**Hand-over after the visit: poultry slaughterhouse, live-bird reception**

They empty plastic bird crates and stack them by hand, and two people do nothing else. They want an automatic stacker tower with its own infeed conveyor. We expect to sell 30 a year.

**Crates**
- 750 x 550 x 270 mm, straight-sided, 8 kg empty. They may only be carried by the base.
- They arrive lengthways from a feeding conveyor, 205 mm above the floor.
- Stacks are ten high, 80 kg. An attendant drags each finished stack away across the floor.

**Pace**
- At least 8 crates a minute, averaged over full stacks.
- About 4,000 crates a day, or a million a year.

**Room**
- Floor space 5.5 x 1.4 m, with roof steel at 4.5 m.
- No more than 800 kg, because of the floor.

**Site**
- Wet, with feathers and droppings. It is hosed at low pressure after every shift.
- Supply is 400 V three-phase on a 16 A socket, 2.4 kW at most, and air at 6 bar.
- The line has a fence with a gate switch, and stop, reset and start buttons outside it. The machine must connect to these and tell the feeding conveyor when it is ready.
- Electrical equipment to IEC 60204-1.
- If power or air fails, no crate may come down.

**Money**
- They will pay about €30,000, so our works cost must stay under €17,000.

**Our side**
- We are a stainless sheet and tube fabricator. There is no budget for dies, moulds or castings at this volume, and two fitters build each machine.

## Design

## What ten crates and eight a minute ask for

Ten crates weigh 800 N and stand 2,700 mm high. Eight a minute leaves 7.5 s per crate, including the time to send a stack out. Crates may only be carried by the base, so everything that lifts or holds must reach under an edge.

## Building the stack from below

| Choice | Option | At the brief's limits | Result |
|---|---|---|---|
| Where a crate joins | On top | The tenth rises 9 x 270 = 2,430 mm and the carrier returns: 4.86 m of travel, against 0.8 m from below | Out |
| | Underneath | 400 mm stroke, but the whole stack is lifted | Chosen |
| Lift | Two 40 mm air cylinders | 2 x 754 = 1,508 N would carry the stack's 800 N, but nothing keeps the sides level | Out |
| | Chain hoist | Reverses twice per crate, a million crates a year, with stops set by control | Out |
| | Two cranks on one shaft | One motor, a fixed stroke, gentle ends | Chosen |
| Holding | Sprung pawls | Cannot let the finished stack down | Out |
| | Powered arms | Draw back on command | Chosen |
| Exit | Powered table | Drives of its own to pay for, but the stack stays upright | Needed after all |
| | Slide rods to the floor | No drive, pulled by hand, but the stack leans 11° | Drawn, to be replaced |

A crate rides in on two chains 400 mm apart and stops at a shoe on a swinging bar. Two ledges lift it to 600 mm. Four arms swing in with their toes at 580 mm, and the ledges go down for the next crate. That crate rises under the toes, the arms draw back, and it takes the stack. After the tenth, the stack is lowered on to the chains, the bar opens and the stack leaves.

The chain top is at 204 mm, 1 mm under the feeding conveyor. The lowered ledges lie 4 mm below it. The skins are 570 mm apart, which gives the crate 10 mm each side, and a 15° ramp centres it. Ten raised crates would reach 600 + 2,700 = 3,300 mm; the ceiling is at 3,503 mm.

## Keeping both ledges level

Stack, links and carriages pull about 1,200 N. At a 200 mm crank radius that is 240 N m. A 1.5 kW motor on a 50:1 reducer gives 470 N m at 28 rpm, so a lift takes about 1.1 s. Its 16 N m brake holds 16 x 50 = 800 N m at the shaft.

The cross shaft is 40 mm. With all 240 N m on one side, a plain 35 mm bar (the depth left under the keyway) sees 16T/πd³ = 29 MPa. The same 1,200 N, hung 115 mm outside its bearing, adds 138 N m of bending, or 33 MPa. Each link is 3,245 mm between pins; its threaded rod ends level the ledges.

Each carriage runs on two 30 mm posts. The crate bears 105 mm inside the link, so 400 N gives 42 N m. The bushes are 106 mm apart, so each takes about 200 N, or 0.25 MPa on 30 x 26 mm.

The links lean up to 3.5° and push the head sideways with about 75 N. Four 80 x 40 x 4 posts, taken as free cantilevers 2,143 mm high (I about 220,000 mm⁴ each), give 52 N/mm, so the head moves about 1.4 mm.

## Arms that hold without air

Each toe sits up to 110 mm inside its pivot. The weight therefore turns the arm inward, on to a fixed stop pin. Once the arms are in, loss of air changes nothing.

To let go, the arms must lift the stack about 12 mm as they swing outward. Nine crates put 360 N on each pair of arms: 40 N m, plus about 21 N m of friction at 0.3.

Arms caught half-way would settle up to 12 mm on to their stop pins if power or air failed. Each arm cylinder therefore has a rod lock that springs shut when the air is vented or lost. It holds 1,000 N, against 40 N m / 145 mm = 276 N. It opens only above 3 bar, while 276 N asks 2.2 bar of the cylinder, so it begins to grip before the arms can sink. Its body ends about 55 mm above the swinging arms.

## Force needed, force given

| Motion | Needs | Has |
|---|---|---|
| Conveyor, 0.37 m/s | Stack and one crate at friction 0.3: 264 N x 51 mm = 14 N m, plus chain drag | 80 N m |
| Lift | 240 N m | 470 N m |
| Arms, drawing back | 61 N m a pair | 754 N x 145 mm = 109 N m |
| Crate stop | Half a crate at 95 mm: 4 N m | 754 N x 36 mm = 27 N m |
| Retaining bar | One crate: 24 N x 243 mm = 6 N m | 754 N x 62.5 mm = 47 N m |

All four cylinders have a 40 mm bore, so there is one family of clevises and rod ends. A full stack driven against the shut bar would ask 240 N x 243 mm = 58 N m and force it open. The control therefore drives a stack out only once the bar cylinder's reed switch shows the bar open.

## Getting a 2.7 m stack to the floor

The stack tips at atan(375/1,350) = 15.5°. Three 16 mm rods run level, 1 mm under the chain top, then bend over a 2,000 mm radius to an 11° ramp. The radius exceeds the 1,350 mm height of the stack's middle, so the stack leans on to the ramp gradually.

On the ramp only 4.5° remain before a stack tips, and a hand can't hold 80 kg that starts to fall. Before release, a powered table must take the ramp's place. It must draw the stack clear of the chains, which lose their grip half-way, then let it down level, staying put if power or air fails.

## Thirty a year, no dies

| Pieces | Material | Process | What it asks of the shape |
|---|---|---|---|
| Beams, cross tubes, posts, links | Stainless 304 | Sawn tube, drilled in jigs | Few sections, square cuts, vent holes where welded shut |
| Cabinet walls, covers, hood, box | Stainless 304, 2 and 3 mm | Laser, brake | Straight folds, inside radius 2 and 4 mm |
| Arms, cranks, levers, deck | Stainless 304, 5 to 20 mm | Laser, then tapped or reamed | Flat outlines |
| Shafts, guide posts, pins | Stainless 304 | Turned; shafts and posts ground | Plain diameters |
| Slide rods, bows, handles | Stainless 304 | Bent bar | One bar size per piece |
| Wear strips, return shoes | UHMW-PE | Sawn, milled and drilled | Strips fixed at one end, free to grow |

The cost aim decides three things: flat and tube parts without tooling, one lift motor for both sides, and air for the four short swings.

Bought parts include gearmotors, stainless C2050 chain, sealed bearings, ISO 15552 cylinders, polymer bushes, feet and electrics.

## Cables and air

The control box stands on the near cabinet, and its cables drop through two sealed bushings. Lift cables climb in a conduit beside a post. Lines for the far side cross inside a tube between the chains' upper and lower runs. Fence signals plug into a keyed socket on the box. A stop cuts both contactors, drops the brake and vents the air. The isolator locks off, and every door is earthed.

## Building it and getting back in

1. Weld base, cabinets and run-out stand; fit conveyor and crate stop.
2. Bolt on the posts. Carriages, guide posts and arms go in through the 550 x 1,209 mm door openings, and links over the cabinet tops.
3. Bolt on the head, lower in the complete lift drive, and level the ledges.
4. Hang the bar; fit box, cables, covers and doors.

The same doors and the lift-off hood serve maintenance. One awkward spot remains: each carriage's M20 bolt must be held back 10 mm while its nut passes the skin.

## Check against the brief

| Target | Verdict |
|---|---|
| Given crate, ten high, 80 kg | Met by calculation: 470 N m against 240, 3,503 mm of room against 3,300, and at a toe's heel 180 N x 38 mm / 128 mm³ = 53 MPa against a yield of 210 |
| 8 crates a minute | To be tested. 1.65 m at 0.37 m/s is 4.5 s, about 5 s with creep; with 7 s per exit as drawn, about 10 a minute. Eight a minute leaves 75 - 50 = 25 s per exit, for the exit table and any halt at the open gate; whether both fit has to be worked out |
| A million crates a year | Not shown: fatigue of shaft keyways, toes and welds has to be worked out first. Life to be tested |
| 205 mm hand-over | Met: 204 mm, adjustable at the feet |
| 5.5 x 1.4 m | Met as drawn: 4.97 x 1.24 m over rods, knobs and lock handle. The conveyor takes 3.33 m of the length; that the exit table fits in the other 2.17 m is still to be shown |
| 4.5 m roof | Met: 4.03 m |
| 800 kg | Met as drawn, on an estimate of 700 kg, or 780 kg with a full stack. Open with the exit table: weigh the machine, and ask the buyer whether the limit includes crates |
| 2.4 kW, 16 A, 6 bar | Met as drawn, by calculation: at their shafts the lift needs about 0.7 kW and the conveyor at most 0.6 kW. With losses and controls that is 0.7 / 0.77 + 0.6 / 0.62 + 0.1 = 2.0 kW from the mains; open with the exit table |
| Nothing comes down on power or air loss | Holding is met as drawn, by calculation: the brake holds 800 N m against 240, and each rod lock 1,000 N against 276. How far a moving lift runs on before its brake grips is still to be worked out. That the locks grip before half-drawn arms settle is to be tested; open with the exit table |
| Low-pressure hosing | To be tested. The box's filter fan is only IP55, while the motors are IP66; if water gets in, fan and inlet need hoods |
| Fence and feeder signals | Met as wired: gate and stop, two channels each, with reset, start and ready take 14 of the socket's 19 poles |
| IEC 60204-1 | To be tested: earthing, insulation and stops, once the circuit diagram is checked |
| Stack dragged off by hand | Not met yet: it needs the exit table |
| €17,000 works cost | Not costed: parts and the two fitters' hours must be added up before release; tooling-free parts and the single lift motor serve it, while the exit table and the rod locks add to it |

The drawing still has the slide rods; the exit table isn't in it yet. Its drive, its mass and how it holds a stack when power or air fails have to be worked out.

Trade-offs I accept:
- The next stack waits until the last one has been pulled away and the exit table is back up.
- The lane has no guards of its own and relies on the fence. I accept this only if the buyer confirms that the fence encloses infeed, tower and exit.
- The skins suit one crate width.

design.py (build123d, millimetres) builds the pieces and their assembly, and ends with product, the parts list, where each made piece names the folder of its shop programs. Its other words: bodies: what moves as one, the first standing still; joins: how the copies of a body hold; joints: a tree, each at 0 in the pose drawn; stops: copies that meet at the end of a range; loops: pins that close a linkage; couples: gears, screws, belts and cables; cables: drawn only; order: each copy with the way it comes from, and how far; show: about six seconds of the product at work; carries: the load of its use; yearly: how many are made in a year; spec: the ratings, loads, sizes and flows of such a product; drives: what moves each axis; tools: tool points with their payload; unit: two parts of one bought reducer or screw. Part 1 of 5:

FILE: design.py
"""Poultry crate stacker tower: chain conveyor, crank lift, holding arms, crate stop and retaining bar.

Crates travel toward +x. The origin is on the floor under the middle of the tower; "near" is the -y side, "far" the +y side.
The lane, the chains and the bar have no guards of their own: the machine stands behind the line's fence, and runs only while
the fence's gate switch and the stop, reset and start buttons outside it are plugged into the line socket.
"""

import functools
import math

from build123d import *


CRATE_L, CRATE_W, CRATE_H = 750, 550, 270  # a straight-sided live-bird crate; chains, ledges and holding arms all carry it by its base

# Base and conveyor
TUBE = 40  # width of beams, cross tubes, legs and posts
WALL = 3
BEAM_H = 60
BASE_Z = 145  # middle of beams and rails, and of the conveyor's shafts
BASE_LOW, BASE_TOP = BASE_Z - BEAM_H / 2, BASE_Z + BEAM_H / 2
LANE = 325  # half the room between the beams, cabinets and posts
BEAM_Y, BEAM_OUT = LANE + TUBE / 2, LANE + TUBE
TAIL_END, HEAD_END = -2430, 900
CAP_T = 2
VENT_D = 6  # vents and drains a tube that is welded shut
CROSS_Z = BASE_LOW + TUBE / 2
TAIL_CROSS_X, INFEED_CROSS_X, STOP_CROSS_X, TOWER_CROSS_X = -2180, -1580, -880, 290
DUCT_X, DUCT_D = 50, 32  # this cross tube takes cables and hoses to the far side
WELD_PLAY = 0.2  # of a hole over what is welded or bonded into it
BEARING_SLEEVE, TIE_SLEEVE, CLEVIS_SLEEVE = (16, 11), (20, 15), (14, 9)  # they keep through bolts from crushing the tubes
HEAD_CROSS_X = HEAD_END - TUBE / 2
BASE_RAIL_L, FOOT_X = 1080, 500
FOOT_PLATE_T, FOOT_H, FOOT_STUD = 20, 35, 100
CHAIN_Y = 200
PITCH, TEETH, SPAN_LINKS = 31.75, 10, 98  # ANSI C2050 double-pitch chain
ROLLER_D, CHAIN_PLATE_H, TOOTH_W, SPROCKET_OD = 10.16, 15, 8.7, 110
PITCH_R = PITCH / 2 / math.sin(math.pi / TEETH)
CHAIN_LOW, CHAIN_TOP = BASE_Z - PITCH_R - CHAIN_PLATE_H / 2, BASE_Z + PITCH_R + CHAIN_PLATE_H / 2
HEAD_X = 765
BEAM_DRAIN_XS = (TAIL_END + TUBE, HEAD_X)  # wash water that enters a side beam at the head shaft runs out underneath
IDLER_X = HEAD_X - SPAN_LINKS * PITCH
RAIL, RAIL_FROM, RAIL_TO, RAIL_END_L = 25, -2236, 695, 50
RAIL_Z = CROSS_Z + TUBE / 2 + RAIL / 2
RAIL_TOP = RAIL_Z + RAIL / 2
STRIP_L, STRIP_FLOOR, STRIP_HOLE, STRIP_SINK = 960, 8.8, 5.5, 12.2
STRIP_XS = [RAIL_TO - STRIP_L - k * (STRIP_L + 5) for k in (2, 1, 0)]
STRIP_SCREWS = (25, 75)  # each strip is fast at its upstream end only, and free to grow
RAIL_BRACKET_X, RAIL_BRACKET_L = 545, 150
RETURN_XS = (INFEED_CROSS_X, STOP_CROSS_X, -TOWER_CROSS_X, TOWER_CROSS_X)  # shoes under these cross tubes carry the chains' return runs
RETURN_L, RETURN_W, RETURN_H, RETURN_BOLTS, RETURN_LEAD = 80, 40, 25, 22, 10
TAKE_UP_T, TAKE_UP_BOLTS = 5, (-2276, -2252)
TAKE_UP_IN, TAKE_UP_OUT = 4, 32  # the idlers' travel; at its end, two pitches come out of the chain
TAKE_UP_END = TAIL_CROSS_X - TUBE / 2 - TAKE_UP_IN
JACK_BLOCK, JACK_L, JACK_Z = 24, 60, 138
RIVET_NUTS = {5: (7, 11), 6: (9, 13), 8: (11, 15)}  # by thread: hole, length as set
HEAD_SHAFT_D, HEAD_SHAFT_FROM, SHAFT_HOLE = 25, -360, 34
SHAFT_PLAY = 0.02  # both shafts are ground to g6
FLANGE_BOLTS, FLANGE_GRUB = 99, 31.5  # UCFL205
SPROCKET_KEY_Y = CHAIN_Y - 14
WORM_Y, WORM_HUB_L, WORM_CENTRES, WORM_RATIO = 455, 112, 63, 20  # size 63 worm reducer
HEAD_SHAFT_TO = WORM_Y + WORM_HUB_L / 2 - 1
WORM_ARM, TORQUE_BUSH_L, TORQUE_PAD_T = 108, 22, 20
COVER_FROM, COVER_TO, COVER_H, COVER_CHAMFER = 332, 885, 375, 32
COVER_INNER_SCREWS, COVER_OUTER_SCREW, COVER_SCREW_UP = (390, 650), 500, 40
COVER_TAB_H = 52
EYE_Y, EYE_OUT, TAB_T = -100, 25, 6
RAIL_EYE_XS, RAIL_EYE_Z = (CRATE_L / 2 - 7, -720), 160  # a crate's nose here stops the chains; here it raises the crate stop

# Run-out stand
STAND_XS = (950, 1345, 1740)  # its cross tubes; the legs stand at the first and the last
STAND_CROSS_Z, STAND_LOW, STAND_TOP, STAND_NOSE, LEG_VENT_Z = 131, 47, 310, 15, 142
TIE_Y, TIE_Z = 260, 133  # two bolts tie it to the conveyor
ROD_D, ROD_PITCH, ROD_LEVEL, ROD_SLOPE, ROD_RAMP = 16, 175, 525, 11, 785  # under a stack, the tips bear on the floor
ROD_Z, RISER_L = round(CHAIN_TOP - 1 - ROD_D / 2), 30  # risers bring the rods' tops to 1 under the chains', so that a stack leaves upright
ROD_NOSE, ROD_NOSE_SLOPE, ROD_NOSE_R = 40, 15, 60  # a lead-in, close behind the sprockets
ROD_KNEE_R = 2000  # more than the height of a stack's middle, so that the stack leans on to the ramp without pitching
ROD_SEAT = (STAND_XS[2] + TUBE / 2 - WALL - 1, STAND_CROSS_Z + TUBE / 2 - WALL - 1)  # the knee lies on this corner of the last cross tube
ROD_KNEE_X = ROD_SEAT[0] - math.sqrt((ROD_KNEE_R - ROD_D / 2 - WALL - 1) ** 2 - (ROD_KNEE_R - ROD_Z + ROD_SEAT[1]) ** 2)

# Cabinets
HALF = 330  # half the tower's length
CABINET_OUT, CABINET_TOP = 585, 1430
END_T, END_FLANGE, TOP_T, HEADER_H = 3, 55, 6, 40
END_IN, OPENING, END_TOP = HALF - END_T, HALF - END_FLANGE, CABINET_TOP - TOP_T
SHEET = 2  # skins, panels, doors and covers
SKIN_Y, SKIN_TOP = CRATE_W / 2 + 10, END_TOP - HEADER_H  # the skins guide the crate with 10 of play a side
SKIN_RAMP, SKIN_ROOF = 15, 40  # degrees: the lead-in for a crate that comes in aside, and for a stack that is let down
SKIN_RAMP_X = (LANE - SKIN_Y) / math.tan(math.radians(SKIN_RAMP)) - OPENING
SLOT_W, SLOT_FROM, SLOT_TO = 24, 180, 615
ARM_WINDOW = (24, 576, 688)  # width, from, to
GATE_WINDOW, GATE_WINDOW_AT = (96, 58), (-472, 1341)
BRACKET_T = 5
TRAY_FROM, TRAY_TO, TRAY_BOLT_YS, TRAY_BOLT_Z = 366, 556, (395, 527), 210
TRAY_TOP = BASE_TOP + BRACKET_T
TRAY_SLOT, TRAY_SLOT_Y = (264, 52), 520  # cables and hoses leave here
CABLE_BAR_D, CABLE_BAR_Y, CABLE_BAR_Z = 12, 497, 245  # they are tied to this bar, clear of the arms' tie
GUIDE_BOLT_Z, GUIDE_SHELF_Z = 840, 795
HANGER_Y, HANGER_BOLTS, HANGER_BOLT_Z = 435, 60, 1170
DOOR_W, DOOR_H, DOOR_Z, DOOR_DEPTH = 544, 1202, 780, 20
DOOR_HINGE_ZS, LATCH_ZS, LATCH_X, KNOB_X = (355, 1200), (285, 1260), 292, 232
CLINCH_HOLE = 8.75  # for an M6 clinch nut
HINGE_OUT = 7  # a butt hinge's pin over the face that it is welded to
DOOR_STOP_Z, DOOR_SWITCH_X = 480, 245

# Lift
GUIDE_X, GUIDE_Y, GUIDE_D, GUIDE_L = 187, 405, 30, 630
SLEEVE_D, SLEEVE_BORE, SLEEVE_L = 52, 34, 140
SLEEVE_SEAT, CIRCLIP_GROOVE = (42, 6), (44.5, 1.85, 2.1)  # for a bush's flange: diameter, depth; DIN 472: diameter, width, from the end
CARRIAGE_T, CARRIAGE_H = 8, 70
ARM_T = 12  # arms and levers cut from plate
LEDGE_L, LEDGE_FROM, LEDGE_TO, LEDGE_T, LEDGE_TOP, LEDGE_SCREW_YS = 520, 225, 280, 6, 200, (242, 265)
LEDGE_HOLE, LEDGE_SINK = 6.6, 13.5  # for ISO 10642 M6
LINK_Y, LINK_CENTRES, LINK_NECK, PLUG_T = 355, 3245, 50, 20
LINK_L = LINK_CENTRES - 2 * (LINK_NECK + PLUG_T)
LINK_BALL_W = 25  # ISO 12240-4 series K, size 20
CRANK_R, CRANK_T, CRANK_OUT = 200, 20, 330
HUB_D, HUB_L, HUB_SCREW = 70, 60, 16
LIFT_SHAFT_D = 40
PILLOW_H, PILLOW_BOLTS, PILLOW_GRUB = 49.2, 137, 24  # UCP208
GEAR_Y, GEAR_HUB_L, GEAR_W, GEAR_CENTRES, GEAR_RATIO = 133, 152, 136, 145, 50  # parallel-shaft reducer
GEAR_LUG = (165, -80)  # its torque lug, from the shaft
LIFT_SENSOR_X, LIFT_SENSOR_ZS = -GUIDE_X - SLEEVE_D / 2 - 17.5, (215, 445, 735)  # bottom, transfer, top; each is set 1.5 from the sleeve

# Columns, head and hood
POST_W, POST_WALL, POST_FOOT_T, POST_TOP = 80, 4, 12, 3585
POST_X, POST_Y, POST_OUT = HALF - TUBE / 2, LANE + POST_W / 2, LANE + POST_W
SPLICE_PITCH = 40
PANEL_FLANGE, PANEL_BEND_R, PANEL_SCREW_Y, PANEL_SCREW_ZS = 32, 3, 385, (1600, 2200, 2800, 3400)
HEAD_BOLT_ZS, TONGUE_T = (3495, 3550), 12
DECK_L, DECK_W, DECK_T = 700, 846, 5
DECK_TOP = POST_TOP + DECK_T
BEARER_Y, PEDESTAL_L, PEDESTAL_W, PEDESTAL_H, PEDESTAL_WALL = 240, 190, 60, 80, 4
LIFT_Z = DECK_TOP + PEDESTAL_H + PILLOW_H
CRANK_PIN_Z = LIFT_Z - CRANK_R
WRIST_Z = CRANK_PIN_Z - LINK_CENTRES  # the middle of the carriage
CONDUIT_D, CONDUIT_Y = 32, -350
CONDUIT_X = -(HALF - TUBE - CONDUIT_D / 2)
FULL_EYE_Y, FULL_EYE_Z = -345, 2850  # it sees the ninth crate on the arms
HOOD_L, HOOD_W, HOOD_H, HOOD_CHAMFER = 690, 836, 440, 140
HOOD_SCREW_X, HOOD_SCREW_Y = 150, 395
STAR_UP, STAR_EYE, LONG_PETAL, SHORT_PETAL, PETAL_W, DOT_D = 212, 32, 186, 130, 36, 18
DOT_RS = (225, 153)  # beyond the level petals, beyond the slanted ones
HANDLE_D, HANDLE_W, HANDLE_OUT, HANDLE_BEND_R, HANDLE_UP = 10, 125, 36, 15, 42
BACK_BOW_OUT, BACK_BOW_R = 410, 32  # it ties the cabinets' tops together, and keeps the stack from leaning back over the infeed

# Air cylinders, ISO 15552, bore 40
BARREL, ROD_OUT, ROD_THREAD, REAR_EYE = 105, 30, 24, 25
CLEVIS_H, CLEVIS_W, CLEVIS_T, CLEVIS_BOLTS, CLEVIS_HOLE = 25, 52, 9, 38, 6.6  # ISO 15552 MP2: four M6 on a 38 square
ADAPTER_W, ADAPTER_T, ADAPTER_BOLTS = 60, 12, 36  # it takes the crate stop's clevis, which is wider than its cross tube
ROD_END_L, ROD_END_GAP, BALL_W, WASHER_T = 50, 9, 16, 2.5  # the gap holds the lock nut, and free thread to set the length both ways
SHORT_STROKE, ARM_STROKE, LONG_STROKE, ARM_ROD_EXTRA = 50, 80, 125, 380
ROD_LOCK_W, ROD_LOCK_L, ROD_LOCK_PORT = 58, 90, 20  # on the arm cylinders' front caps, clear above the guide brackets and the swinging arms
SHUT_LENGTH = REAR_EYE + BARREL + ROD_OUT + ROD_END_GAP + ROD_END_L  # pin to pin, less the stroke
BALL_OFF = ARM_T / 2 + WASHER_T + BALL_W / 2  # a rod end's middle from its lever's

# Pivots: 16 mm pins in polymer bushes, kept by DIN 6799 clips or by grub screws
PIN_D, PIN_PLAY, PIN_HEAD_D, PIN_HEAD_H, PIN_TIP = 16, 0.06, 24, 8, 5
CLIP_GROOVE, GRUB_GROOVE = (12, 1.35), (13, 7)  # diameter, width
BUSH_D, BOSS_D, HINGE_BOSS_L, LUG_T = 18, 30, 70, 10
LUG_GAP = HINGE_BOSS_L + 3
HINGE_GRIP = LUG_GAP + 2 * LUG_T + 0.5

# Holding arms: they lean in under the crate's base, and the stack's weight presses their horns on the stop pins, with or without air
HOLD_X, HOLD_STOP = 296, (348, 730)
HOLD_Y, HOLD_Z, HOLD_SWING = 360, 390, 30
TOE_Y, TOE_Z, TOE_L = CRATE_W / 2 - 25, LEDGE_TOP + 2 * CRANK_R - 20, 38  # swung in; the slope behind each toe centres the crate
HOLD_TAIL, HOLD_TIE = (145, -39), (85, -88)  # from the pivot, swung out: the rod end's bolt, the tie's seat
DOUBLER_T, DOUBLER_W, DOUBLER_FROM, DOUBLER_LOBE = 8, 42, 260, 45  # it carries pivot and stop pin, and spreads their load over the wall
TIE_T, TIE_H, TIE_SCREWS = 10, 40, 24
PIVOT_BOSS_L, PIVOT_GRUB = END_IN - HOLD_X - ARM_T / 2 - 1, 14
ARM_PIN_X = HOLD_X - ARM_T / 2 - 1.5
ARM_GRIP = END_IN - ARM_PIN_X - PIVOT_GRUB - GRUB_GROOVE[1] / 2
STOP_PIN_GRIP = HALF - HOLD_X + 2
HOLD_CYLINDER_X = HOLD_X - BALL_OFF
HOLD_TOP_Z = HOLD_Z + HOLD_TAIL[1] + math.sqrt((SHUT_LENGTH + 2 * ARM_STROKE + ARM_ROD_EXTRA) ** 2 - (HOLD_Y + HOLD_TAIL[0] - HANGER_Y) ** 2)

# Crate stop: it rises under the tail of the crate that leaves a queue, and so stands ready for the nose of the next
STOP_LEVER, STOP_BAR, STOP_BAR_W, STOP_BAR_L, STOP_SWING = (25, -36), (-80, 8), 30, 200, 69  # from the pivot
STOP_FACE_X = STOP_CROSS_X - TUBE / 2
STOP_X = STOP_FACE_X - ADAPTER_T - CLEVIS_H - SHUT_LENGTH - SHORT_STROKE - STOP_LEVER[0]
STOP_Z = CROSS_Z - STOP_LEVER[1]

# Retaining bar
GATE_X, GATE_Y, GATE_ZS, GATE_SWING = 365, -385, (390, 1340, 3295), 90
BAR_X, BAR_Y, BAR_FROM, BAR_TO, BAR_WALL = 495, -260, 275, 3475, 2
HINGE_PLATE_T, HINGE_BOLTS, ARM_TAIL = 5, 124, 18
LEVER = LONG_STROKE / 2  # the lever's pin lies so far along x and y from the hinge
GATE_CYLINDER_Z = 1346
GATE_REAR_X = GATE_X + LEVER - SHUT_LENGTH - 2 * LONG_STROKE
GATE_HANGER_X = GATE_REAR_X - CLEVIS_H - 40
BOW_D, BOW_TIP_X, BOW_BACK_X, BOW_ZS, BOW_BEND_R = 14, 388, 555, (425, 630), 21
SHOE_X, SHOE_Y, SHOE_W, SHOE_ZS, SHOE_LEAD = CRATE_L / 2, -142, 80, (310, 680), (20, 50)  # the crate stops at this face and slides up it

# Control box
BOX_X, BOX_W, BOX_H, BOX_BACK, BOX_DEPTH, BOX_GAP = -35, 590, 660, -407, 173, 10
BOX_Z = CABINET_TOP + BOX_GAP + BOX_H / 2
BOX_FRONT, BOX_LEFT, BOX_RIGHT = BOX_BACK - BOX_DEPTH, BOX_X - BOX_W / 2, BOX_X + BOX_W / 2
BOX_RIM, BOX_LOCK_RIM, GASKET_W, GASKET_T = 20, 60, 12, 6
PACKER_T = (GASKET_W - SHEET) // 2  # under the door's hinge leaves, so that its edge lands in the gasket's middle
BOX_DOOR_Y = BOX_FRONT - SHEET - GASKET_T - DOOR_DEPTH + 2  # the door squeezes its foam gasket by a third
LOCK_X, LOCK_Z = 160, 1752
BOX_BOLTS = [(x, y) for x in (-280, 180) for y in (-450, -545)]
BUSHINGS, BUSHING_D = [(-200, -520), (60, -520)], 50  # power, signals
BUSHING_WAYS = [[(-9, -9, 12), (-9, 9, 11), (9, -9, 10), (7, 12, 6), (17, 3, 4)], [(-9, 9, 6), (-9, -7, 8), (9, 9, 8), (13, -5, 5), (2, -14, 5), (0, 0, 5)]]  # x, y, cable
PLATE_X, PLATE_W, PLATE_H, PLATE_T, PLATE_GAP = -55, 500, 600, 5, 12
PLATE_FACE = BOX_BACK - SHEET - PLATE_GAP - PLATE_T
PLATE_SCREWS = [(PLATE_X + u * (PLATE_W / 2 - 15), BOX_Z + v * (PLATE_H / 2 - 15)) for u in (-1, 1) for v in (-1, 1)]
DIN_L, DIN_H, DIN_ZS, DIN_SCREWS = 470, 7.5, (1570, 1770, 1980), 450  # EN 60715 rails
SIDE_Y, ISOLATOR_Z = -498, 1518
VENT_CUT, FILTER_Z, FAN_Z = 92, 1510, 1975  # on the infeed side: air comes in low, and leaves high
SCREEN_Z, SCREEN_CUT, SCREEN_SCREWS = 1740, (100, 130), (116, 146)  # on the infeed side
BUTTON_YS, BUTTON_Z, LINE_SOCKET_Z = (SIDE_Y - 32, SIDE_Y + 32), 1610, 1875  # stop and reset; on the infeed side

# On the near cabinet's rear end: y, z of each unit, and the upright pitch of its two screws
INLET, AIR_UNIT = OUTER_UNITS = (-490, 520, 64), (-505, 1260, 70)
MANIFOLD, DUMP_VALVE, SENSOR_HUB = INNER_UNITS = (-500, 980, 90), (-522, 1140, 60), (-440, 1175, 190)
GROMMET = (-390, 1330)  # the stack-full eye's cable leaves here

SIDES = (-1, 1)  # near, far
CORNERS = [(u, v) for v in SIDES for u in (-1, 1)]  # near rear, near front, far rear, far front
X, Y, Z = Vector(1, 0, 0), Vector(0, 1, 0), Vector(0, 0, 1)
UP = (Align.CENTER, Align.CENTER, Align.MIN)
DOWN = (Align.CENTER, Align.CENTER, Align.MAX)
GRUB_WAYS = [X.rotate(Axis.Z, s * 60) for s in SIDES]  # the two grub screws of a bearing's insert


def bend_radius(t):
    """Inside radius of a fold in 304."""
    return t if t < 3 else math.ceil(2.5 * t) / 2


@functools.cache
def tube_section(w, h, wall):
    with BuildSketch() as section:
        RectangleRounded(w, h, wall + 1)
        RectangleRounded(w - 2 * wall, h - 2 * wall, 1, mode=Mode.SUBTRACT)
    return section.sketch


def outline(points, radius=0):
    """A plate's outline through its corners, all rounded alike."""
    area = sum(a[0] * b[1] - b[0] * a[1] for a, b in zip(points, [*points[1:], points[0]]))
    with BuildSketch() as plate:
        Polygon(*(points if area > 0 else points[::-1]), align=None)
        if radius:
            fillet(plate.vertices(), radius)
    return plate.sketch


def folded(points, t, inside=None):
    """The section of a sheet whose outer face runs through these corners, all folded the same way."""
    outer, inside = [Vector(*p) for p in points], inside or bend_radius(t)
    ways = [(b - a).normalized() for a, b in zip(outer, outer[1:])]
    normals = [Z.cross(w) * math.copysign(1, ways[0].cross(ways[1]).Z) for w in ways]
    inner = [p + (a + b) * (t / (1 + a.dot(b))) for p, a, b in zip(outer, [normals[0], *normals], [*normals, normals[-1]])]
    with BuildSketch() as section:
        add(outline([(p.X, p.Y) for p in outer + inner[::-1]]))
        for corners, radius in ((outer, inside + t), (inner, inside)):
            fillet([section.vertices().sort_by_distance(p)[0] for p in corners[1:-1]], radius)
    return section.sketch


def channel(width, depth, t, inside=None):
    """A folded channel: its back centred on the origin, its legs toward +y."""
    return folded([(-width / 2, depth), (-width / 2, 0), (width / 2, 0), (width / 2, depth)], t, inside)


def arch(width, height, corner, inset=0):
    """The corners of a hood's section, or of what lies inset within it."""
    w, h, c = width / 2 - inset, height - inset, corner - inset * (2 - math.sqrt(2))
    return [(-w, 0), (-w, h - c), (c - w, h), (w - c, h), (w, h - c), (w, 0)]


def pan(width, height, depth, t):
    """A sheet with four edges folded up, its back on z = 0. The corners, drawn as they leave the brake, are welded shut and dressed"""
    relief = bend_radius(t) + 1.5 * t
    with BuildPart() as sheet:
        for plane, across, along, short in ((Plane.XZ, width, height, 0), (Plane.YZ, height, width, t + 0.3)):
            extrude(plane * channel(across, depth, t), amount=along / 2 - relief, both=True)
            with BuildSketch(plane):
                with Locations(*[(s * (across - t) / 2, (depth + relief) / 2) for s in SIDES]):
                    Rectangle(t, depth - relief)
            extrude(amount=along / 2 - short, both=True)
    return sheet.part


def place(point, way=Z, across=None):
    """Puts a piece's origin at the point, its z along the way and its x across."""
    return Location(Plane(origin=point, z_dir=way, x_dir=across if across is not None else Y if abs(way.X) > 0.9 else X))


def holes(d, depth, way, points):
    """Holes in the part being built, from these points along the way."""
    with Locations(*[place(p, way) for p in points]):
        Cylinder(d / 2, depth, align=UP, mode=Mode.SUBTRACT)


def rivet_nut_holes(thread, wall, way, points):
    """Countersunk holes for rivet nuts in the tube being built."""
    r = RIVET_NUTS[thread][0] / 2
    holes(2 * r, wall, way, points)
    with Locations(*[place(p, way) for p in points]):
        Cone(r + 1, r, 1, align=UP, mode=Mode.SUBTRACT)


def circles(d, points, mode=Mode.SUBTRACT):
    """Round holes in the sketch being built."""
    with Locations(*points):
        Circle(d / 2, mode=mode)


@functools.cache
def ring(d, bore, length, edge=0.5):
    """A turned ring on z = 0, with all four edges chamfered."""
    with BuildPart() as part:
        Cylinder(d / 2, length, align=UP)
        Cylinder(bore / 2, length, align=UP, mode=Mode.SUBTRACT)
        if edge:
            chamfer(part.edges().filter_by(GeomType.CIRCLE), edge)
    return part.part


def pad(w, h, t, radius, d=0, points=((0, 0),)):
    """A rectangular plate on z = 0, with holes of one size."""
    with BuildPart() as part:
        with BuildSketch():
            RectangleRounded(w, h, radius) if radius else Rectangle(w, h)
            if d:
                circles(d, points)
        extrude(amount=t)
    return part.part


# ---- Base and conveyor


def make_side_beam():
    with BuildPart() as beam:
        extrude(Plane.YZ.offset(TAIL_END) * tube_section(TUBE, BEAM_H, WALL), amount=HEAD_END - TAIL_END)
        holes(SHAFT_HOLE, TUBE, Y, [(HEAD_X, -TUBE / 2, 0)])
        holes(BEARING_SLEEVE[0] + WELD_PLAY, TUBE, Y, [(HEAD_X + s * FLANGE_BOLTS / 2, -TUBE / 2, 0) for s in SIDES])
        holes(DUCT_D + WELD_PLAY, TUBE, Y, [(DUCT_X, -TUBE / 2, CROSS_Z - BASE_Z)])
        holes(18, WALL, Z, [(TAIL_CROSS_X, 0, -BEAM_H / 2)])  # room for the foot's stud
        holes(VENT_D, WALL, Z, [(x, 0, -BEAM_H / 2) for x in BEAM_DRAIN_XS])
    return beam.part


def make_base_rail():
    with BuildPart() as rail:
        extrude(Plane.YZ * tube_section(TUBE, BEAM_H, WALL), amount=BASE_RAIL_L / 2, both=True)
        holes(18, WALL, Z, [(s * FOOT_X, 0, -BEAM_H / 2) for s in SIDES])
    return rail.part


def make_outrigger():
    with BuildPart() as tube:
        extrude(Plane.XZ * tube_section(TUBE, BEAM_H, WALL), amount=(CABINET_OUT - TUBE - BEAM_OUT) / 2, both=True)
        holes(VENT_D, WALL, Z, [(0, 0, -BEAM_H / 2)])
    return tube.part


@functools.cache
def make_cross_tube():
    with BuildPart() as tube:
        extrude(Plane.XZ * tube_section(TUBE, TUBE, WALL), amount=LANE, both=True)
        holes(VENT_D, WALL, Z, [(0, 0, -TUBE / 2)])
    return tube.part


def make_stop_cross_tube():
    with BuildPart() as tube:
        add(make_cross_tube())
        holes(CLEVIS_SLEEVE[0] + WELD_PLAY, TUBE, X, [(-TUBE / 2, s * ADAPTER_BOLTS / 2, 0) for s in SIDES])
    return tube.part


def make_tie_cross_tube():
    with BuildPart() as tube:
        add(make_cross_tube())
        holes(TIE_SLEEVE[0] + WELD_PLAY, TUBE, X, [(-TUBE / 2, s * TIE_Y, 0) for s in SIDES])
    return tube.part


def make_bearing_bolt_sleeve():
    return ring(*BEARING_SLEEVE, TUBE, 0)


def make_tie_bolt_sleeve():
    return ring(*TIE_SLEEVE, TUBE, 0)  # wide, so that the stand is levelled by itself


def make_clevis_bolt_sleeve():
    return ring(*CLEVIS_SLEEVE, TUBE, 0)


def make_beam_cap():
    return pad(TUBE, BEAM_H, CAP_T, WALL + 1)


def make_tube_cap():
    return pad(TUBE, TUBE, CAP_T, WALL)


def make_foot_plate():
    return pad(TUBE, TUBE, FOOT_PLATE_T, WALL + 1, 16)  # tapped M16


def make_chain_rail():
    with BuildPart() as rail:
        extrude(Plane.YZ.offset(RAIL_FROM) * tube_section(RAIL, RAIL, WALL), amount=RAIL_TO - RAIL_FROM)
        rivet_nut_holes(5, WALL, -Z, [(x + s, 0, RAIL / 2) for x in STRIP_XS for s in STRIP_SCREWS])
    return rail.part


def make_rail_end():
    with BuildPart() as end:
        Box(RAIL_END_L, RAIL, RAIL, align=(Align.MAX, Align.CENTER, Align.CENTER))
        holes(8, RAIL, Y, [(x - RAIL_FROM, -RAIL / 2, 0) for x in TAKE_UP_BOLTS])  # tapped M8
    return end.part


def strip_outline():
    """The wear strip's section: a groove for the chain above, skirts that straddle the rail below."""
    half = [(RAIL / 2 + 0.3, 0), (RAIL / 2 + 0.3, -6), (16.5, -6), (16.5, 12), (12, 12), (12, STRIP_FLOOR)]
    return half + [(-y, z) for y, z in half[::-1]]


def make_wear_strip():
    with BuildPart() as strip:
        extrude(Plane.YZ * outline(strip_outline()), amount=STRIP_L)
        with Locations(*[(x, 0, STRIP_FLOOR) for x in STRIP_SCREWS]):
            CounterSinkHole(STRIP_HOLE / 2, STRIP_SINK / 2, STRIP_FLOOR, 90)
    return strip.part


def make_rail_bracket():
    with BuildPart() as bracket:
        extrude(Plane.XZ * channel(RAIL_BRACKET_L, 30, END_T), amount=(LANE - CHAIN_Y - RAIL / 2) / 2, both=True)
    return bracket.part


def return_outline():
    """The return shoe's section: the chain runs on and off over a slope at each end."""
    half = [(RETURN_L / 2, -RETURN_H), (RETURN_L / 2, -RETURN_LEAD), (RETURN_L / 2 - RETURN_LEAD, 0)]
    return half + [(-x, y) for x, y in half[::-1]]


def make_return_shoe():
    with BuildPart() as shoe:
        extrude(outline(return_outline()), amount=RETURN_W / 2, both=True)
        holes(6.6, RETURN_W, Z, [(s * RETURN_BOLTS / 2, -RETURN_H / 2, -RETURN_W / 2) for s in SIDES])
    return shoe.part


def make_return_hanger():
    with BuildPart() as hanger:
        with BuildSketch():
            with Locations((0, -RETURN_H)):
                RectangleRounded(TUBE, BASE_LOW - CHAIN_LOW + RETURN_H, WALL + 1, align=(Align.CENTER, Align.MIN))
            circles(6, [(s * RETURN_BOLTS / 2, -RETURN_H / 2) for s in SIDES])  # tapped M6
        extrude(amount=-TAB_T)
    return hanger.part


def make_take_up_plate():
    end, top = TAKE_UP_END - IDLER_X, RAIL_TOP - BASE_Z
    first, last = TAKE_UP_BOLTS[0] - TAKE_UP_IN - IDLER_X, TAKE_UP_BOLTS[1] + TAKE_UP_OUT - IDLER_X
    with BuildPart() as plate:
        with BuildSketch(Plane.XZ):
            add(outline([(-22, -21), (end, -21), (end, top), (-22, top)], 2))
            Circle(6.25, mode=Mode.SUBTRACT)
            with Locations(((first + last) / 2, RAIL_Z - BASE_Z)):
                SlotCenterToCenter(last - first, 8.5, mode=Mode.SUBTRACT)
        extrude(amount=-TAKE_UP_T)
    return plate.part


def make_jack_block():
    return pad(JACK_BLOCK, JACK_BLOCK, ARM_T, 0, 8)  # tapped M8


def keyed_shaft(d, start, end, width, depth, keyways):
    """A shaft along z with DIN 6885 keyways, each (middle, length), on its +x side."""
    with BuildPart() as shaft:
        with Locations((0, 0, start)):
            Cylinder((d - SHAFT_PLAY) / 2, end - start, align=UP)
        chamfer(shaft.edges().filter_by(GeomType.CIRCLE), 1)
        with BuildSketch(Plane.YZ.offset(d / 2)):
            for middle, length in keyways:
                with Locations((0, middle)):
                    SlotOverall(length, width, rotation=90)
        extrude(amount=-depth, mode=Mode.SUBTRACT)
    return shaft.part


HEAD_KEYS = (8, 4, [(-SPROCKET_KEY_Y, 25), (SPROCKET_KEY_Y, 25), (WORM_Y, 50)])
LIFT_KEYS = (12, 5, [(HUB_L / 2 - CRANK_OUT, 50), (GEAR_Y, 110), (CRANK_OUT - HUB_L / 2, 50)])
HEAD_SHAFT_TAP, GUIDE_TAP = (10, 1.5, 22, 28), (12, 1.75, 24, 30)  # thread, pitch, depth tapped, depth drilled


def make_head_shaft():
    thread, pitch, tapped, drilled = HEAD_SHAFT_TAP
    with BuildPart() as shaft:
        add(keyed_shaft(HEAD_SHAFT_D, HEAD_SHAFT_FROM, HEAD_SHAFT_TO, *HEAD_KEYS))
        holes(round(thread - pitch, 1), drilled, -Z, [(0, 0, HEAD_SHAFT_TO)])
        holes(thread, tapped, -Z, [(0, 0, HEAD_SHAFT_TO)])
    return shaft.part


SHAFT_SPACER = (32, 26, WORM_Y - WORM_HUB_L / 2 - LANE + 1.7)  # from the bearing's inner ring to the reducer's hub


def make_shaft_spacer():
    return ring(*SHAFT_SPACER, 0)


def make_torque_pad():
    return pad(TUBE, TUBE, TORQUE_PAD_T, WALL + 1, 12)  # tapped M12


def make_drive_cover():
    width = CABINET_OUT - LANE
    with BuildPart() as cover:
        extrude(Plane.YZ.offset(COVER_FROM) * folded(arch(width, COVER_H, COVER_CHAMFER), SHEET), amount=COVER_TO - COVER_FROM)
        with BuildSketch(Plane.XZ.offset(width / 2)):
            with Locations((COVER_INNER_SCREWS[0], 0)):
                SlotOverall(180, 6.6, rotation=90)  # drops over its screw
        extrude(amount=-SHEET, mode=Mode.SUBTRACT)
        holes(7, SHEET, Y, [(COVER_INNER_SCREWS[1], -width / 2, COVER_SCREW_UP)])
        holes(7, SHEET, -Y, [(COVER_OUTER_SCREW, width / 2, COVER_SCREW_UP)])
    return cover.part


def make_drive_cover_end():
    with BuildPart() as end:
        extrude(outline(arch(CABINET_OUT - LANE, COVER_H, COVER_CHAMFER, SHEET), bend_radius(SHEET)), amount=SHEET)
    return end.part


def make_cover_tab():
    return pad(30, COVER_TAB_H, TAB_T, 0, 6, [(0, COVER_SCREW_UP - COVER_TAB_H / 2)])  # tapped M6


def make_sensor_tab():
    return pad(40, 30, TAB_T, 0, 12, [(EYE_OUT - 20, 0)])  # tapped M12 x 1


EYE_BRACKET_L = CHAIN_Y - RAIL / 2 + EYE_Y + 15


def make_eye_bracket():
    return pad(EYE_BRACKET_L, 30, TAB_T, 0, 12, [(EYE_BRACKET_L / 2 - 15, 0)])  # tapped M12 x 1


# ---- Crate stop


def make_stop_lug():
    reach = STOP_FACE_X - STOP_X
    with BuildPart() as lug:
        with BuildSketch():
            Circle(17)
            add(outline([(0, 17), (0, -17), (70, -17), (reach, STOP_LEVER[1] - 15), (reach, STOP_LEVER[1] + 15), (50, 17)]))
            Circle(PIN_D / 2, mode=Mode.SUBTRACT)
        extrude(amount=LUG_T / 2, both=True)
    return lug.part


def make_stop_arm():
    nose, level = STOP_BAR[0] + STOP_BAR_W / 2, STOP_BAR[1]
    with BuildPart() as arm:
        with BuildSketch() as plate:
            add(outline([(nose, level + 11), (nose, level - 11), (-15, -26), (STOP_LEVER[0] - 8, -52), (STOP_LEVER[0] + 18, -48), (STOP_LEVER[0] + 12, -15), (20, 24), (-20, 24)]))
            fillet(plate.vertices().filter_by_position(Axis.X, nose + 1, 100), 12)
            Circle((BOSS_D + WELD_PLAY) / 2, mode=Mode.SUBTRACT)
            circles(12, [STOP_LEVER])  # tapped M12
        extrude(amount=ARM_T / 2, both=True)
    return arm.part


def make_stop_bar():
    with BuildPart() as bar:
        extrude(Plane.XZ * tube_section(STOP_BAR_W, STOP_BAR_W, WALL), amount=STOP_BAR_L / 2, both=True)
    return bar.part


def make_clevis_adapter():
    with BuildPart() as plate:
        add(pad(ADAPTER_W, ADAPTER_W, ADAPTER_T, 5, 8, [(s * ADAPTER_BOLTS / 2, 0) for s in SIDES]))  # tapped M8
        with Locations((0, 0, ADAPTER_T)):
            with GridLocations(CLEVIS_BOLTS, CLEVIS_BOLTS, 2, 2):
                CounterSinkHole(CLEVIS_HOLE / 2, LEDGE_SINK / 2, ADAPTER_T, 90)
    return plate.part


# ---- Run-out stand


def make_stand_leg():
    with BuildPart() as leg:
        extrude(tube_section(TUBE, TUBE, WALL), amount=STAND_TOP - STAND_LOW - FOOT_PLATE_T)
        holes(VENT_D, WALL, -Y, [(0, TUBE / 2, LEG_VENT_Z - STAND_LOW - FOOT_PLATE_T)])
    return leg.part


def make_side_plate():
    height, leg, relief = STAND_TOP - STAND_CROSS_Z + TUBE / 2, (STAND_XS[2] - STAND_XS[0] - TUBE) / 2, bend_radius(END_T) + 2 * END_T
    with BuildPart() as plate:
        extrude(channel(height, 30, END_T), amount=leg - 4, both=True)
        with BuildSketch(Plane.XZ):  # the web runs on past both legs
            with Locations((0, STAND_NOSE / 2)):
                RectangleRounded(height, 2 * (leg + TUBE) + STAND_NOSE, 5)
            with GridLocations(height - relief, 1, 2, 1):
                Rectangle(relief, 2 * leg, mode=Mode.SUBTRACT)
        extrude(amount=-END_T)
    return plate.part


TIE_SPACER = (25, 17, STAND_XS[0] - HEAD_CROSS_X - TUBE)


def make_tie_spacer():
    return ring(*TIE_SPACER, 0)


def rod_path():
    """A slide rod's centre line, with the start of its knee on the origin."""
    with BuildLine(Plane.XZ) as path:
        level = Line((-ROD_LEVEL, 0), (0, 0))
        nose = JernArc(level @ 0, (-1, 0), ROD_NOSE_R, ROD_NOSE_SLOPE)
        PolarLine(nose @ 1, ROD_NOSE, 180 + ROD_NOSE_SLOPE)
        knee = JernArc(level @ 1, (1, 0), ROD_KNEE_R, -ROD_SLOPE)
        PolarLine(knee @ 1, ROD_RAMP, -ROD_SLOPE)
    return path.wire()


def rod_start():
    """The end face of its nose, which looks along the rod."""
    return Plane(rod_path().vertices().sort_by(Axis.X)[0].center(), z_dir=X.rotate(Axis.Y, -ROD_NOSE_SLOPE))


def make_slide_rod():
    path, start = rod_path(), rod_start()
    with BuildPart() as rod:
        with BuildSketch(start):
            Circle(ROD_D / 2)
        sweep(path=path)
        chamfer(rod.faces().filter_by(GeomType.PLANE).edges(), 2)
    return rod.part


RISER_H = ROD_Z - STAND_CROSS_Z - (ROD_D + TUBE) / 2


def make_rod_riser():
    return pad(RISER_L, RISER_H, LUG_T, 0)


# ---- Cabinets


def cabinet_end(u, v):
    """A cabinet's folded end wall, for the corner u (along), v (across); the web's outer face lies on x = 0."""
    inner, outer = v * LANE, v * CABINET_OUT
    width, low, high = ARM_WINDOW
    bolts = [*[(y, TRAY_BOLT_Z) for y in TRAY_BOLT_YS], (GUIDE_Y, GUIDE_BOLT_Z)]
    if u > 0:
        bolts += [(HANGER_Y + s * HANGER_BOLTS / 2, HANGER_BOLT_Z) for s in SIDES]
    with BuildPart() as end:
        extrude(Plane.XY.offset(BASE_TOP) * folded([(-u * END_FLANGE, inner), (0, inner), (0, outer), (-u * END_FLANGE, outer)], END_T), amount=END_TOP - BASE_TOP)
        with BuildSketch(Plane.XZ.offset(-inner)):
            with Locations((u * (HOLD_X - HALF), (low + high) / 2)):
                RectangleRounded(width, high - low, 4)
        extrude(amount=END_T, both=True, mode=Mode.SUBTRACT)
        holes(11, END_T, -u * X, [(0, v * y, z) for y, z in bolts])
        holes(PIN_D + WELD_PLAY, END_T, -u * X, [(0, v * HOLD_STOP[0], HOLD_STOP[1])])
        if u != v:
            holes(CLINCH_HOLE, END_T, -v * Y, [(u * (LATCH_X - HALF), outer, z) for z in LATCH_ZS])  # for the door's latches
    return end.part


def make_near_rear_end():
    with BuildPart() as end:
        add(cabinet_end(-1, -1))
        holes(6.6, END_T, X, [(0, y, z + s * pitch / 2) for y, z, pitch in OUTER_UNITS + INNER_UNITS for s in SIDES])
        holes(30, END_T, X, [(0, y, z) for y, z, _ in OUTER_UNITS])
        holes(12, END_T, X, [(0, *GROMMET)])
    return end.part


def make_near_front_end():
    with BuildPart() as end:
        add(cabinet_end(1, -1))
        with BuildSketch(Plane.YZ):
            with Locations(GATE_WINDOW_AT):
                RectangleRounded(*GATE_WINDOW, 4)
        extrude(amount=-END_T, mode=Mode.SUBTRACT)
        holes(9, END_T, -X, [(0, GATE_Y, z + s * HINGE_BOLTS / 2) for z in GATE_ZS[:2] for s in SIDES])
    return end.part


def make_far_rear_end():
    return cabinet_end(-1, 1)


def make_far_front_end():
    return cabinet_end(1, 1)


def inner_skin(v):
    """A cabinet's wall toward the lane: a ramp from the entry's corner, the guiding face, and a return. Its foot stays open, and drains."""
    corners = [Vector(x, v * y) for x, y in ((-OPENING, LANE), (SKIN_RAMP_X, SKIN_Y), (OPENING, SKIN_Y), (OPENING, LANE))]
    rise, fold = (LANE - SKIN_Y) * math.tan(math.radians(SKIN_ROOF)), bend_radius(SHEET) + SHEET + 1
    ramp, face, back = [Plane(corners[a], x_dir=corners[b] - corners[a], z_dir=(corners[b] - corners[a]).cross(Z)) for a, b in ((1, 0), (1, 2), (2, 3))]
    with BuildPart() as skin:
        extrude(Plane.XY.offset(BASE_TOP) * folded([(p.X, p.Y) for p in corners], SHEET), amount=SKIN_TOP - BASE_TOP)
        for plane, tip, short, inward in ((ramp, corners[0], 4 * SHEET, v), (back, corners[3], 0, -v)):  # the gables under the roof
            length = (tip - plane.origin).length
            extrude(plane * outline([(fold, SKIN_TOP), (length - short, SKIN_TOP), *[(s, SKIN_TOP + rise * s / length) for s in (length - short, fold)]]), amount=inward * SHEET)
        for plane, x in ((ramp, -GUIDE_X), (face, GUIDE_X)):
            with BuildSketch(plane):
                with Locations(((x - SKIN_RAMP_X) / plane.x_dir.X, (SLOT_FROM + SLOT_TO) / 2)):
                    RectangleRounded(SLOT_W, SLOT_TO - SLOT_FROM, 3)
            extrude(amount=SHEET, both=True, mode=Mode.SUBTRACT)
    return skin.part


def make_near_inner_skin():
    return inner_skin(-1)


def make_far_inner_skin():
    return inner_skin(1)


def make_skin_roof():
    width = (LANE - SKIN_Y) / math.cos(math.radians(SKIN_ROOF))
    with BuildPart() as roof:
        extrude(outline([(-OPENING, width), (-OPENING, width - 3), (SKIN_RAMP_X, 0), (OPENING, 0), (OPENING, width)], 1), amount=SHEET / 2, both=True)
    return roof.part


def make_cabinet_header():
    return pad(2 * OPENING, HEADER_H, END_T, 0)


def cabinet_top(v):
    with BuildPart() as top:
        with BuildSketch():
            with Locations((0, v * (LANE + CABINET_OUT) / 2)):
                RectangleRounded(2 * HALF, CABINET_OUT - LANE, 5)
            with Locations((0, v * LINK_Y)):
                RectangleRounded(210, TUBE + 9, 4, mode=Mode.SUBTRACT)  # the link swings here, and leaves 25 for a finger at each end
            circles(13.5, [(u * POST_X, v * POST_Y + s * SPLICE_PITCH / 2) for u, s in CORNERS])
        extrude(amount=TOP_T)
    return top.part


def make_near_cabinet_top():
    with BuildPart() as top:
        add(cabinet_top(-1))
        holes(9, TOP_T, Z, BOX_BOLTS)
        holes(BUSHING_D, TOP_T, Z, BUSHINGS)
        holes(CONDUIT_D - 3, TOP_T, Z, [(CONDUIT_X, CONDUIT_Y)])
        holes(11, TOP_T, Z, [(GATE_HANGER_X, GATE_Y - LEVER + s * HANGER_BOLTS / 2) for s in SIDES])
    return top.part


def make_far_cabinet_top():
    return cabinet_top(1)


def make_floor_tray():
    with BuildPart() as tray:
        extrude(Plane.XZ.offset(-TRAY_TO) * channel(2 * END_IN, 54, BRACKET_T), amount=TRAY_TO - TRAY_FROM)
        holes(11, 2 * END_IN, X, [(-END_IN, y, TRAY_BOLT_Z - BASE_TOP) for y in TRAY_BOLT_YS])
        holes(13.5, BRACKET_T, Z, [(s * GUIDE_X, GUIDE_Y) for s in SIDES])
        with BuildSketch():
            with Locations((0, TRAY_SLOT_Y)):
                SlotOverall(*TRAY_SLOT)
        extrude(amount=BRACKET_T, mode=Mode.SUBTRACT)
    return tray.part


def make_cable_bar():
    with BuildPart() as bar:
        Cylinder(CABLE_BAR_D / 2, 2 * END_IN)
    return bar.part


def make_guide_bracket():
    wall, bolt = END_IN - GUIDE_X, GUIDE_BOLT_Z - GUIDE_SHELF_Z
    with BuildPart() as bracket:
        extrude(Plane.XZ * folded([(-26, 0), (wall, 0), (wall, bolt + 18)], BRACKET_T), amount=25, both=True)
        with BuildSketch():
            SlotOverall(GUIDE_D + 4, GUIDE_D + 0.3)  # the carriage sets how far apart the posts stand
        extrude(amount=BRACKET_T, mode=Mode.SUBTRACT)
        holes(11, BRACKET_T, -X, [(wall, 0, bolt)])
    return bracket.part


def cylinder_hanger(out, back):
    """An angle on the face x = 0: a cylinder's clevis hangs under z = 0, so far out, and the bolts stand so far back."""
    with BuildPart() as hanger:
        extrude(Plane.XZ * folded([(-out - 34, 0), (0, 0), (0, back + 18)], BRACKET_T), amount=HANGER_BOLTS / 2 + 18, both=True)
        holes(CLEVIS_HOLE, BRACKET_T, Z, [(u * CLEVIS_BOLTS / 2 - out, v * CLEVIS_BOLTS / 2) for u, v in CORNERS])
        holes(11, BRACKET_T, -X, [(0, s * HANGER_BOLTS / 2, back) for s in SIDES])
    return hanger.part


def make_arm_cylinder_hanger():
    return cylinder_hanger(END_IN - HOLD_CYLINDER_X, HANGER_BOLT_Z - HOLD_TOP_Z - CLEVIS_H)


def make_bar_cylinder_hanger():
    return cylinder_hanger(END_TOP - GATE_CYLINDER_Z, GATE_REAR_X - CLEVIS_H - GATE_HANGER_X)


def make_cabinet_door():
    with BuildPart() as door:
        add(pan(DOOR_W, DOOR_H, DOOR_DEPTH, SHEET))
        holes(6.6, SHEET, Z, [(-KNOB_X, z - DOOR_Z) for z in LATCH_ZS])
    return door.part


def make_door_stop():
    length = END_IN - DOOR_SWITCH_X + 16
    return pad(length, 30, TAB_T, 0, 12, [(16 - length / 2, 0)])  # tapped M12 x 1 for the door switch


# ---- Carriages


def make_guide_post():
    thread, pitch, tapped, drilled = GUIDE_TAP
    with BuildPart() as post:
        Cylinder((GUIDE_D - PIN_PLAY) / 2, GUIDE_L, align=UP)
        chamfer(post.edges().filter_by(GeomType.CIRCLE), 1)
        holes(round(thread - pitch, 1), drilled, Z, [(0, 0)])
        holes(thread, tapped, Z, [(0, 0)])
    return post.part


def make_carriage_sleeve():
    bore, seat, groove, end = SLEEVE_BORE / 2, SLEEVE_SEAT[0] / 2, CIRCLIP_GROOVE[0] / 2, SLEEVE_L / 2
    floor, near, far = end - SLEEVE_SEAT[1], end - CIRCLIP_GROOVE[2], end - CIRCLIP_GROOVE[2] - CIRCLIP_GROOVE[1]
    half = [(bore, floor - 1), (bore + 1, floor), (seat, floor), (seat, far), (groove, far), (groove, near), (seat, near), (seat, end - 0.5), (seat + 0.5, end),
            (SLEEVE_D / 2 - 1, end), (SLEEVE_D / 2, end - 1)]
    with BuildPart() as sleeve:
        revolve(Plane.XZ * outline(half + [(r, -z) for r, z in half[::-1]]), axis=Axis.Z)
    return sleeve.part


def make_carriage_plate():
    return pad(2 * GUIDE_X - SLEEVE_D, CARRIAGE_H, CARRIAGE_T, 0, 20.5)


def make_ledge_arm():
    back, seat, low = GUIDE_Y - SLEEVE_D / 2, LEDGE_TOP - LEDGE_T, SLOT_FROM + 3
    top, weld = WRIST_Z + CARRIAGE_H / 2, WRIST_Z - CARRIAGE_H / 2
    with BuildPart() as arm:
        extrude(Plane.YZ * outline([(back - 8, low), (back - 8, weld - 8), (back, weld), (back, top), (back - 20, top), (LANE - 3, LEDGE_TOP + 1), (LEDGE_TO + 2, LEDGE_TOP + 1),
                                    (LEDGE_TO + 2, seat), (LEDGE_FROM + 5, seat), (LEDGE_FROM + 5, seat - 16), (LEDGE_TO - 4, seat - 16), (LEDGE_TO + 2, low)], 1.5), amount=ARM_T / 2, both=True)
        holes(6, 16, -Z, [(0, y, seat) for y in LEDGE_SCREW_YS])  # tapped M6
    return arm.part


def make_lifting_ledge():
    with BuildPart() as ledge:
        with BuildSketch():
            with Locations((0, (LEDGE_FROM + LEDGE_TO) / 2)):
                RectangleRounded(LEDGE_L, LEDGE_TO - LEDGE_FROM, 15)
        extrude(amount=-LEDGE_T)
        with Locations(*[(s * GUIDE_X, y) for s in SIDES for y in LEDGE_SCREW_YS]):
            CounterSinkHole(LEDGE_HOLE / 2, LEDGE_SINK / 2, LEDGE_T, 90)
    return ledge.part


def make_sensor_mast():
    with BuildPart() as mast:
        extrude(folded([(-40, 22), (0, 22), (0, -16)], BRACKET_T), amount=LIFT_SENSOR_ZS[-1] + 20 - TRAY_TOP)
        holes(12, BRACKET_T, -X, [(0, 0, z - TRAY_TOP) for z in LIFT_SENSOR_ZS])  # tapped M12 x 1
    return mast.part


def make_lift_link():
    with BuildPart() as link:
        extrude(tube_section(TUBE, TUBE, WALL), amount=LINK_L)
        holes(VENT_D, WALL, X, [(-TUBE / 2, 0, 25)])
    return link.part


def make_link_plug():
    return pad(TUBE, TUBE, PLUG_T, WALL + 1, 20)  # tapped M20 x 1.5


WRIST_SPACER = (28, 20.5, GUIDE_Y - CARRIAGE_T / 2 - LINK_Y - LINK_BALL_W / 2)
CRANK_SPACER = (28, 20.5, LINK_Y - LINK_BALL_W / 2 - CRANK_OUT)


def make_wrist_spacer():
    return ring(*WRIST_SPACER)


def make_crank_spacer():
    return ring(*CRANK_SPACER)

# ---- Holding arms


def make_holding_arm():
    toe, seat, horn, top = TOE_Y - HOLD_Y, TOE_Z - HOLD_Z, HOLD_STOP[0] + PIN_D / 2 - HOLD_Y, HOLD_STOP[1] + 18 - HOLD_Z
    heel = toe + TOE_L
    swung_in = [(-24, -16), (-24, seat + 4), (heel, seat - 8), (toe, seat - 5), (toe, seat), (heel, seat), (heel + 14, seat + 24), (horn, seat + 50), (horn, top), (horn + 24, top), (26, 50)]
    body = [tuple(Vector(p).rotate(Axis.Z, -HOLD_SWING))[:2] for p in swung_in]
    tail = [(HOLD_TAIL[0] + 22, HOLD_TAIL[1] + 12), (HOLD_TAIL[0] + 14, HOLD_TAIL[1] - 20)]
    lug = [(HOLD_TIE[0], HOLD_TAIL[1] - 6), (HOLD_TIE[0], HOLD_TIE[1] - TIE_H / 2)]
    with BuildPart() as arm:
        with BuildSketch(Plane.YZ) as plate:
            corners, sharp = [*body, *tail, *lug, (HOLD_TIE[0] - 28, lug[1][1]), (-16, -24)], [*body[3:6], lug[1]]
            add(outline(corners))
            for points, radius in ((sharp, 2), ([p for p in corners if p not in sharp], 10)):
                fillet([plate.vertices().sort_by_distance(p)[0] for p in points], radius)
            Circle(BUSH_D / 2, mode=Mode.SUBTRACT)
            circles(12, [HOLD_TAIL])  # tapped M12
        extrude(amount=ARM_T / 2, both=True)
        for d, depth in ((5, 17), (6, 14)):
            holes(d, depth, -Y, [(0, HOLD_TIE[0], HOLD_TIE[1] + s * TIE_SCREWS / 2) for s in SIDES])  # drilled, and tapped M6
    return arm.part


def make_arm_tie():
    return pad(2 * HOLD_X + 20, TIE_H, TIE_T, 0, 7, [(u * HOLD_X, s * TIE_SCREWS / 2) for u, s in CORNERS])


def make_pivot_doubler():
    """It lies beside the fold of the cabinet's end, with its pivot on the origin."""
    fold, pin = LANE + END_T + bend_radius(END_T) - HOLD_Y, (HOLD_STOP[0] - HOLD_Y, HOLD_STOP[1] - HOLD_Z)
    edge, low, high, lobe = fold + DOUBLER_W, DOUBLER_FROM - HOLD_Z, pin[1] + 25, DOUBLER_LOBE
    with BuildPart() as doubler:
        with BuildSketch(Plane.YZ):
            add(outline([(fold, low), (edge, low), (edge, -lobe), (lobe, -edge), (lobe, edge), (edge, lobe), (edge, high), (fold, high)], 10))
            Circle((BOSS_D + WELD_PLAY) / 2, mode=Mode.SUBTRACT)
            circles(PIN_D + WELD_PLAY, [pin])
        extrude(amount=DOUBLER_T / 2, both=True)
    return doubler.part


def make_pivot_boss():
    with BuildPart() as boss:
        add(ring(BOSS_D, PIN_D, PIVOT_BOSS_L))
        holes(6, BOSS_D / 2, X, [(0, 0, PIVOT_GRUB)])  # tapped M6
    return boss.part


def pivot_pin(grip, groove=(0, 0)):
    """A headed pin that hangs from z = 0, with its groove beyond its grip."""
    with BuildPart() as pin:
        Cylinder(PIN_HEAD_D / 2, PIN_HEAD_H, align=UP)
        Cylinder((PIN_D - PIN_PLAY) / 2, grip + groove[1] + PIN_TIP, align=DOWN)
        rims = pin.edges().filter_by(GeomType.CIRCLE).sort_by(Axis.Z)
        chamfer([rims[0], rims[-1]], 1)
        if groove[1]:
            with Locations((0, 0, -grip - groove[1])):
                add(ring(PIN_D, *groove, 0), mode=Mode.SUBTRACT)
    return pin.part


def make_arm_pin():
    return pivot_pin(ARM_GRIP, GRUB_GROOVE)


def make_arm_stop_pin():
    return pivot_pin(STOP_PIN_GRIP)


def make_hinge_pin():
    return pivot_pin(HINGE_GRIP, CLIP_GROOVE)


# ---- Columns and head


def post(hand):
    """A corner post, its outer face toward +x; the column panel's screws lie toward +y (hand 1) or -y."""
    foot = CABINET_TOP + POST_FOOT_T
    with BuildPart() as tube:
        extrude(Plane.XY.offset(foot) * tube_section(TUBE, POST_W, POST_WALL), amount=POST_TOP - foot)
        holes(11, POST_WALL, -X, [(TUBE / 2, 0, z) for z in HEAD_BOLT_ZS])
        rivet_nut_holes(6, POST_WALL, X, [(-TUBE / 2, hand * (PANEL_SCREW_Y - POST_Y), z) for z in PANEL_SCREW_ZS])
    return tube.part


def make_right_post():
    return post(1)


def make_left_post():
    return post(-1)


def make_hinge_post():
    with BuildPart() as tube:
        add(post(-1))
        rivet_nut_holes(8, POST_WALL, -X, [(TUBE / 2, GATE_Y + POST_Y, GATE_ZS[2] + s * HINGE_BOLTS / 2) for s in SIDES])
    return tube.part


def make_post_foot():
    return pad(TUBE, POST_W, POST_FOOT_T, POST_WALL + 1, 12, [(0, s * SPLICE_PITCH / 2) for s in SIDES])  # tapped M12
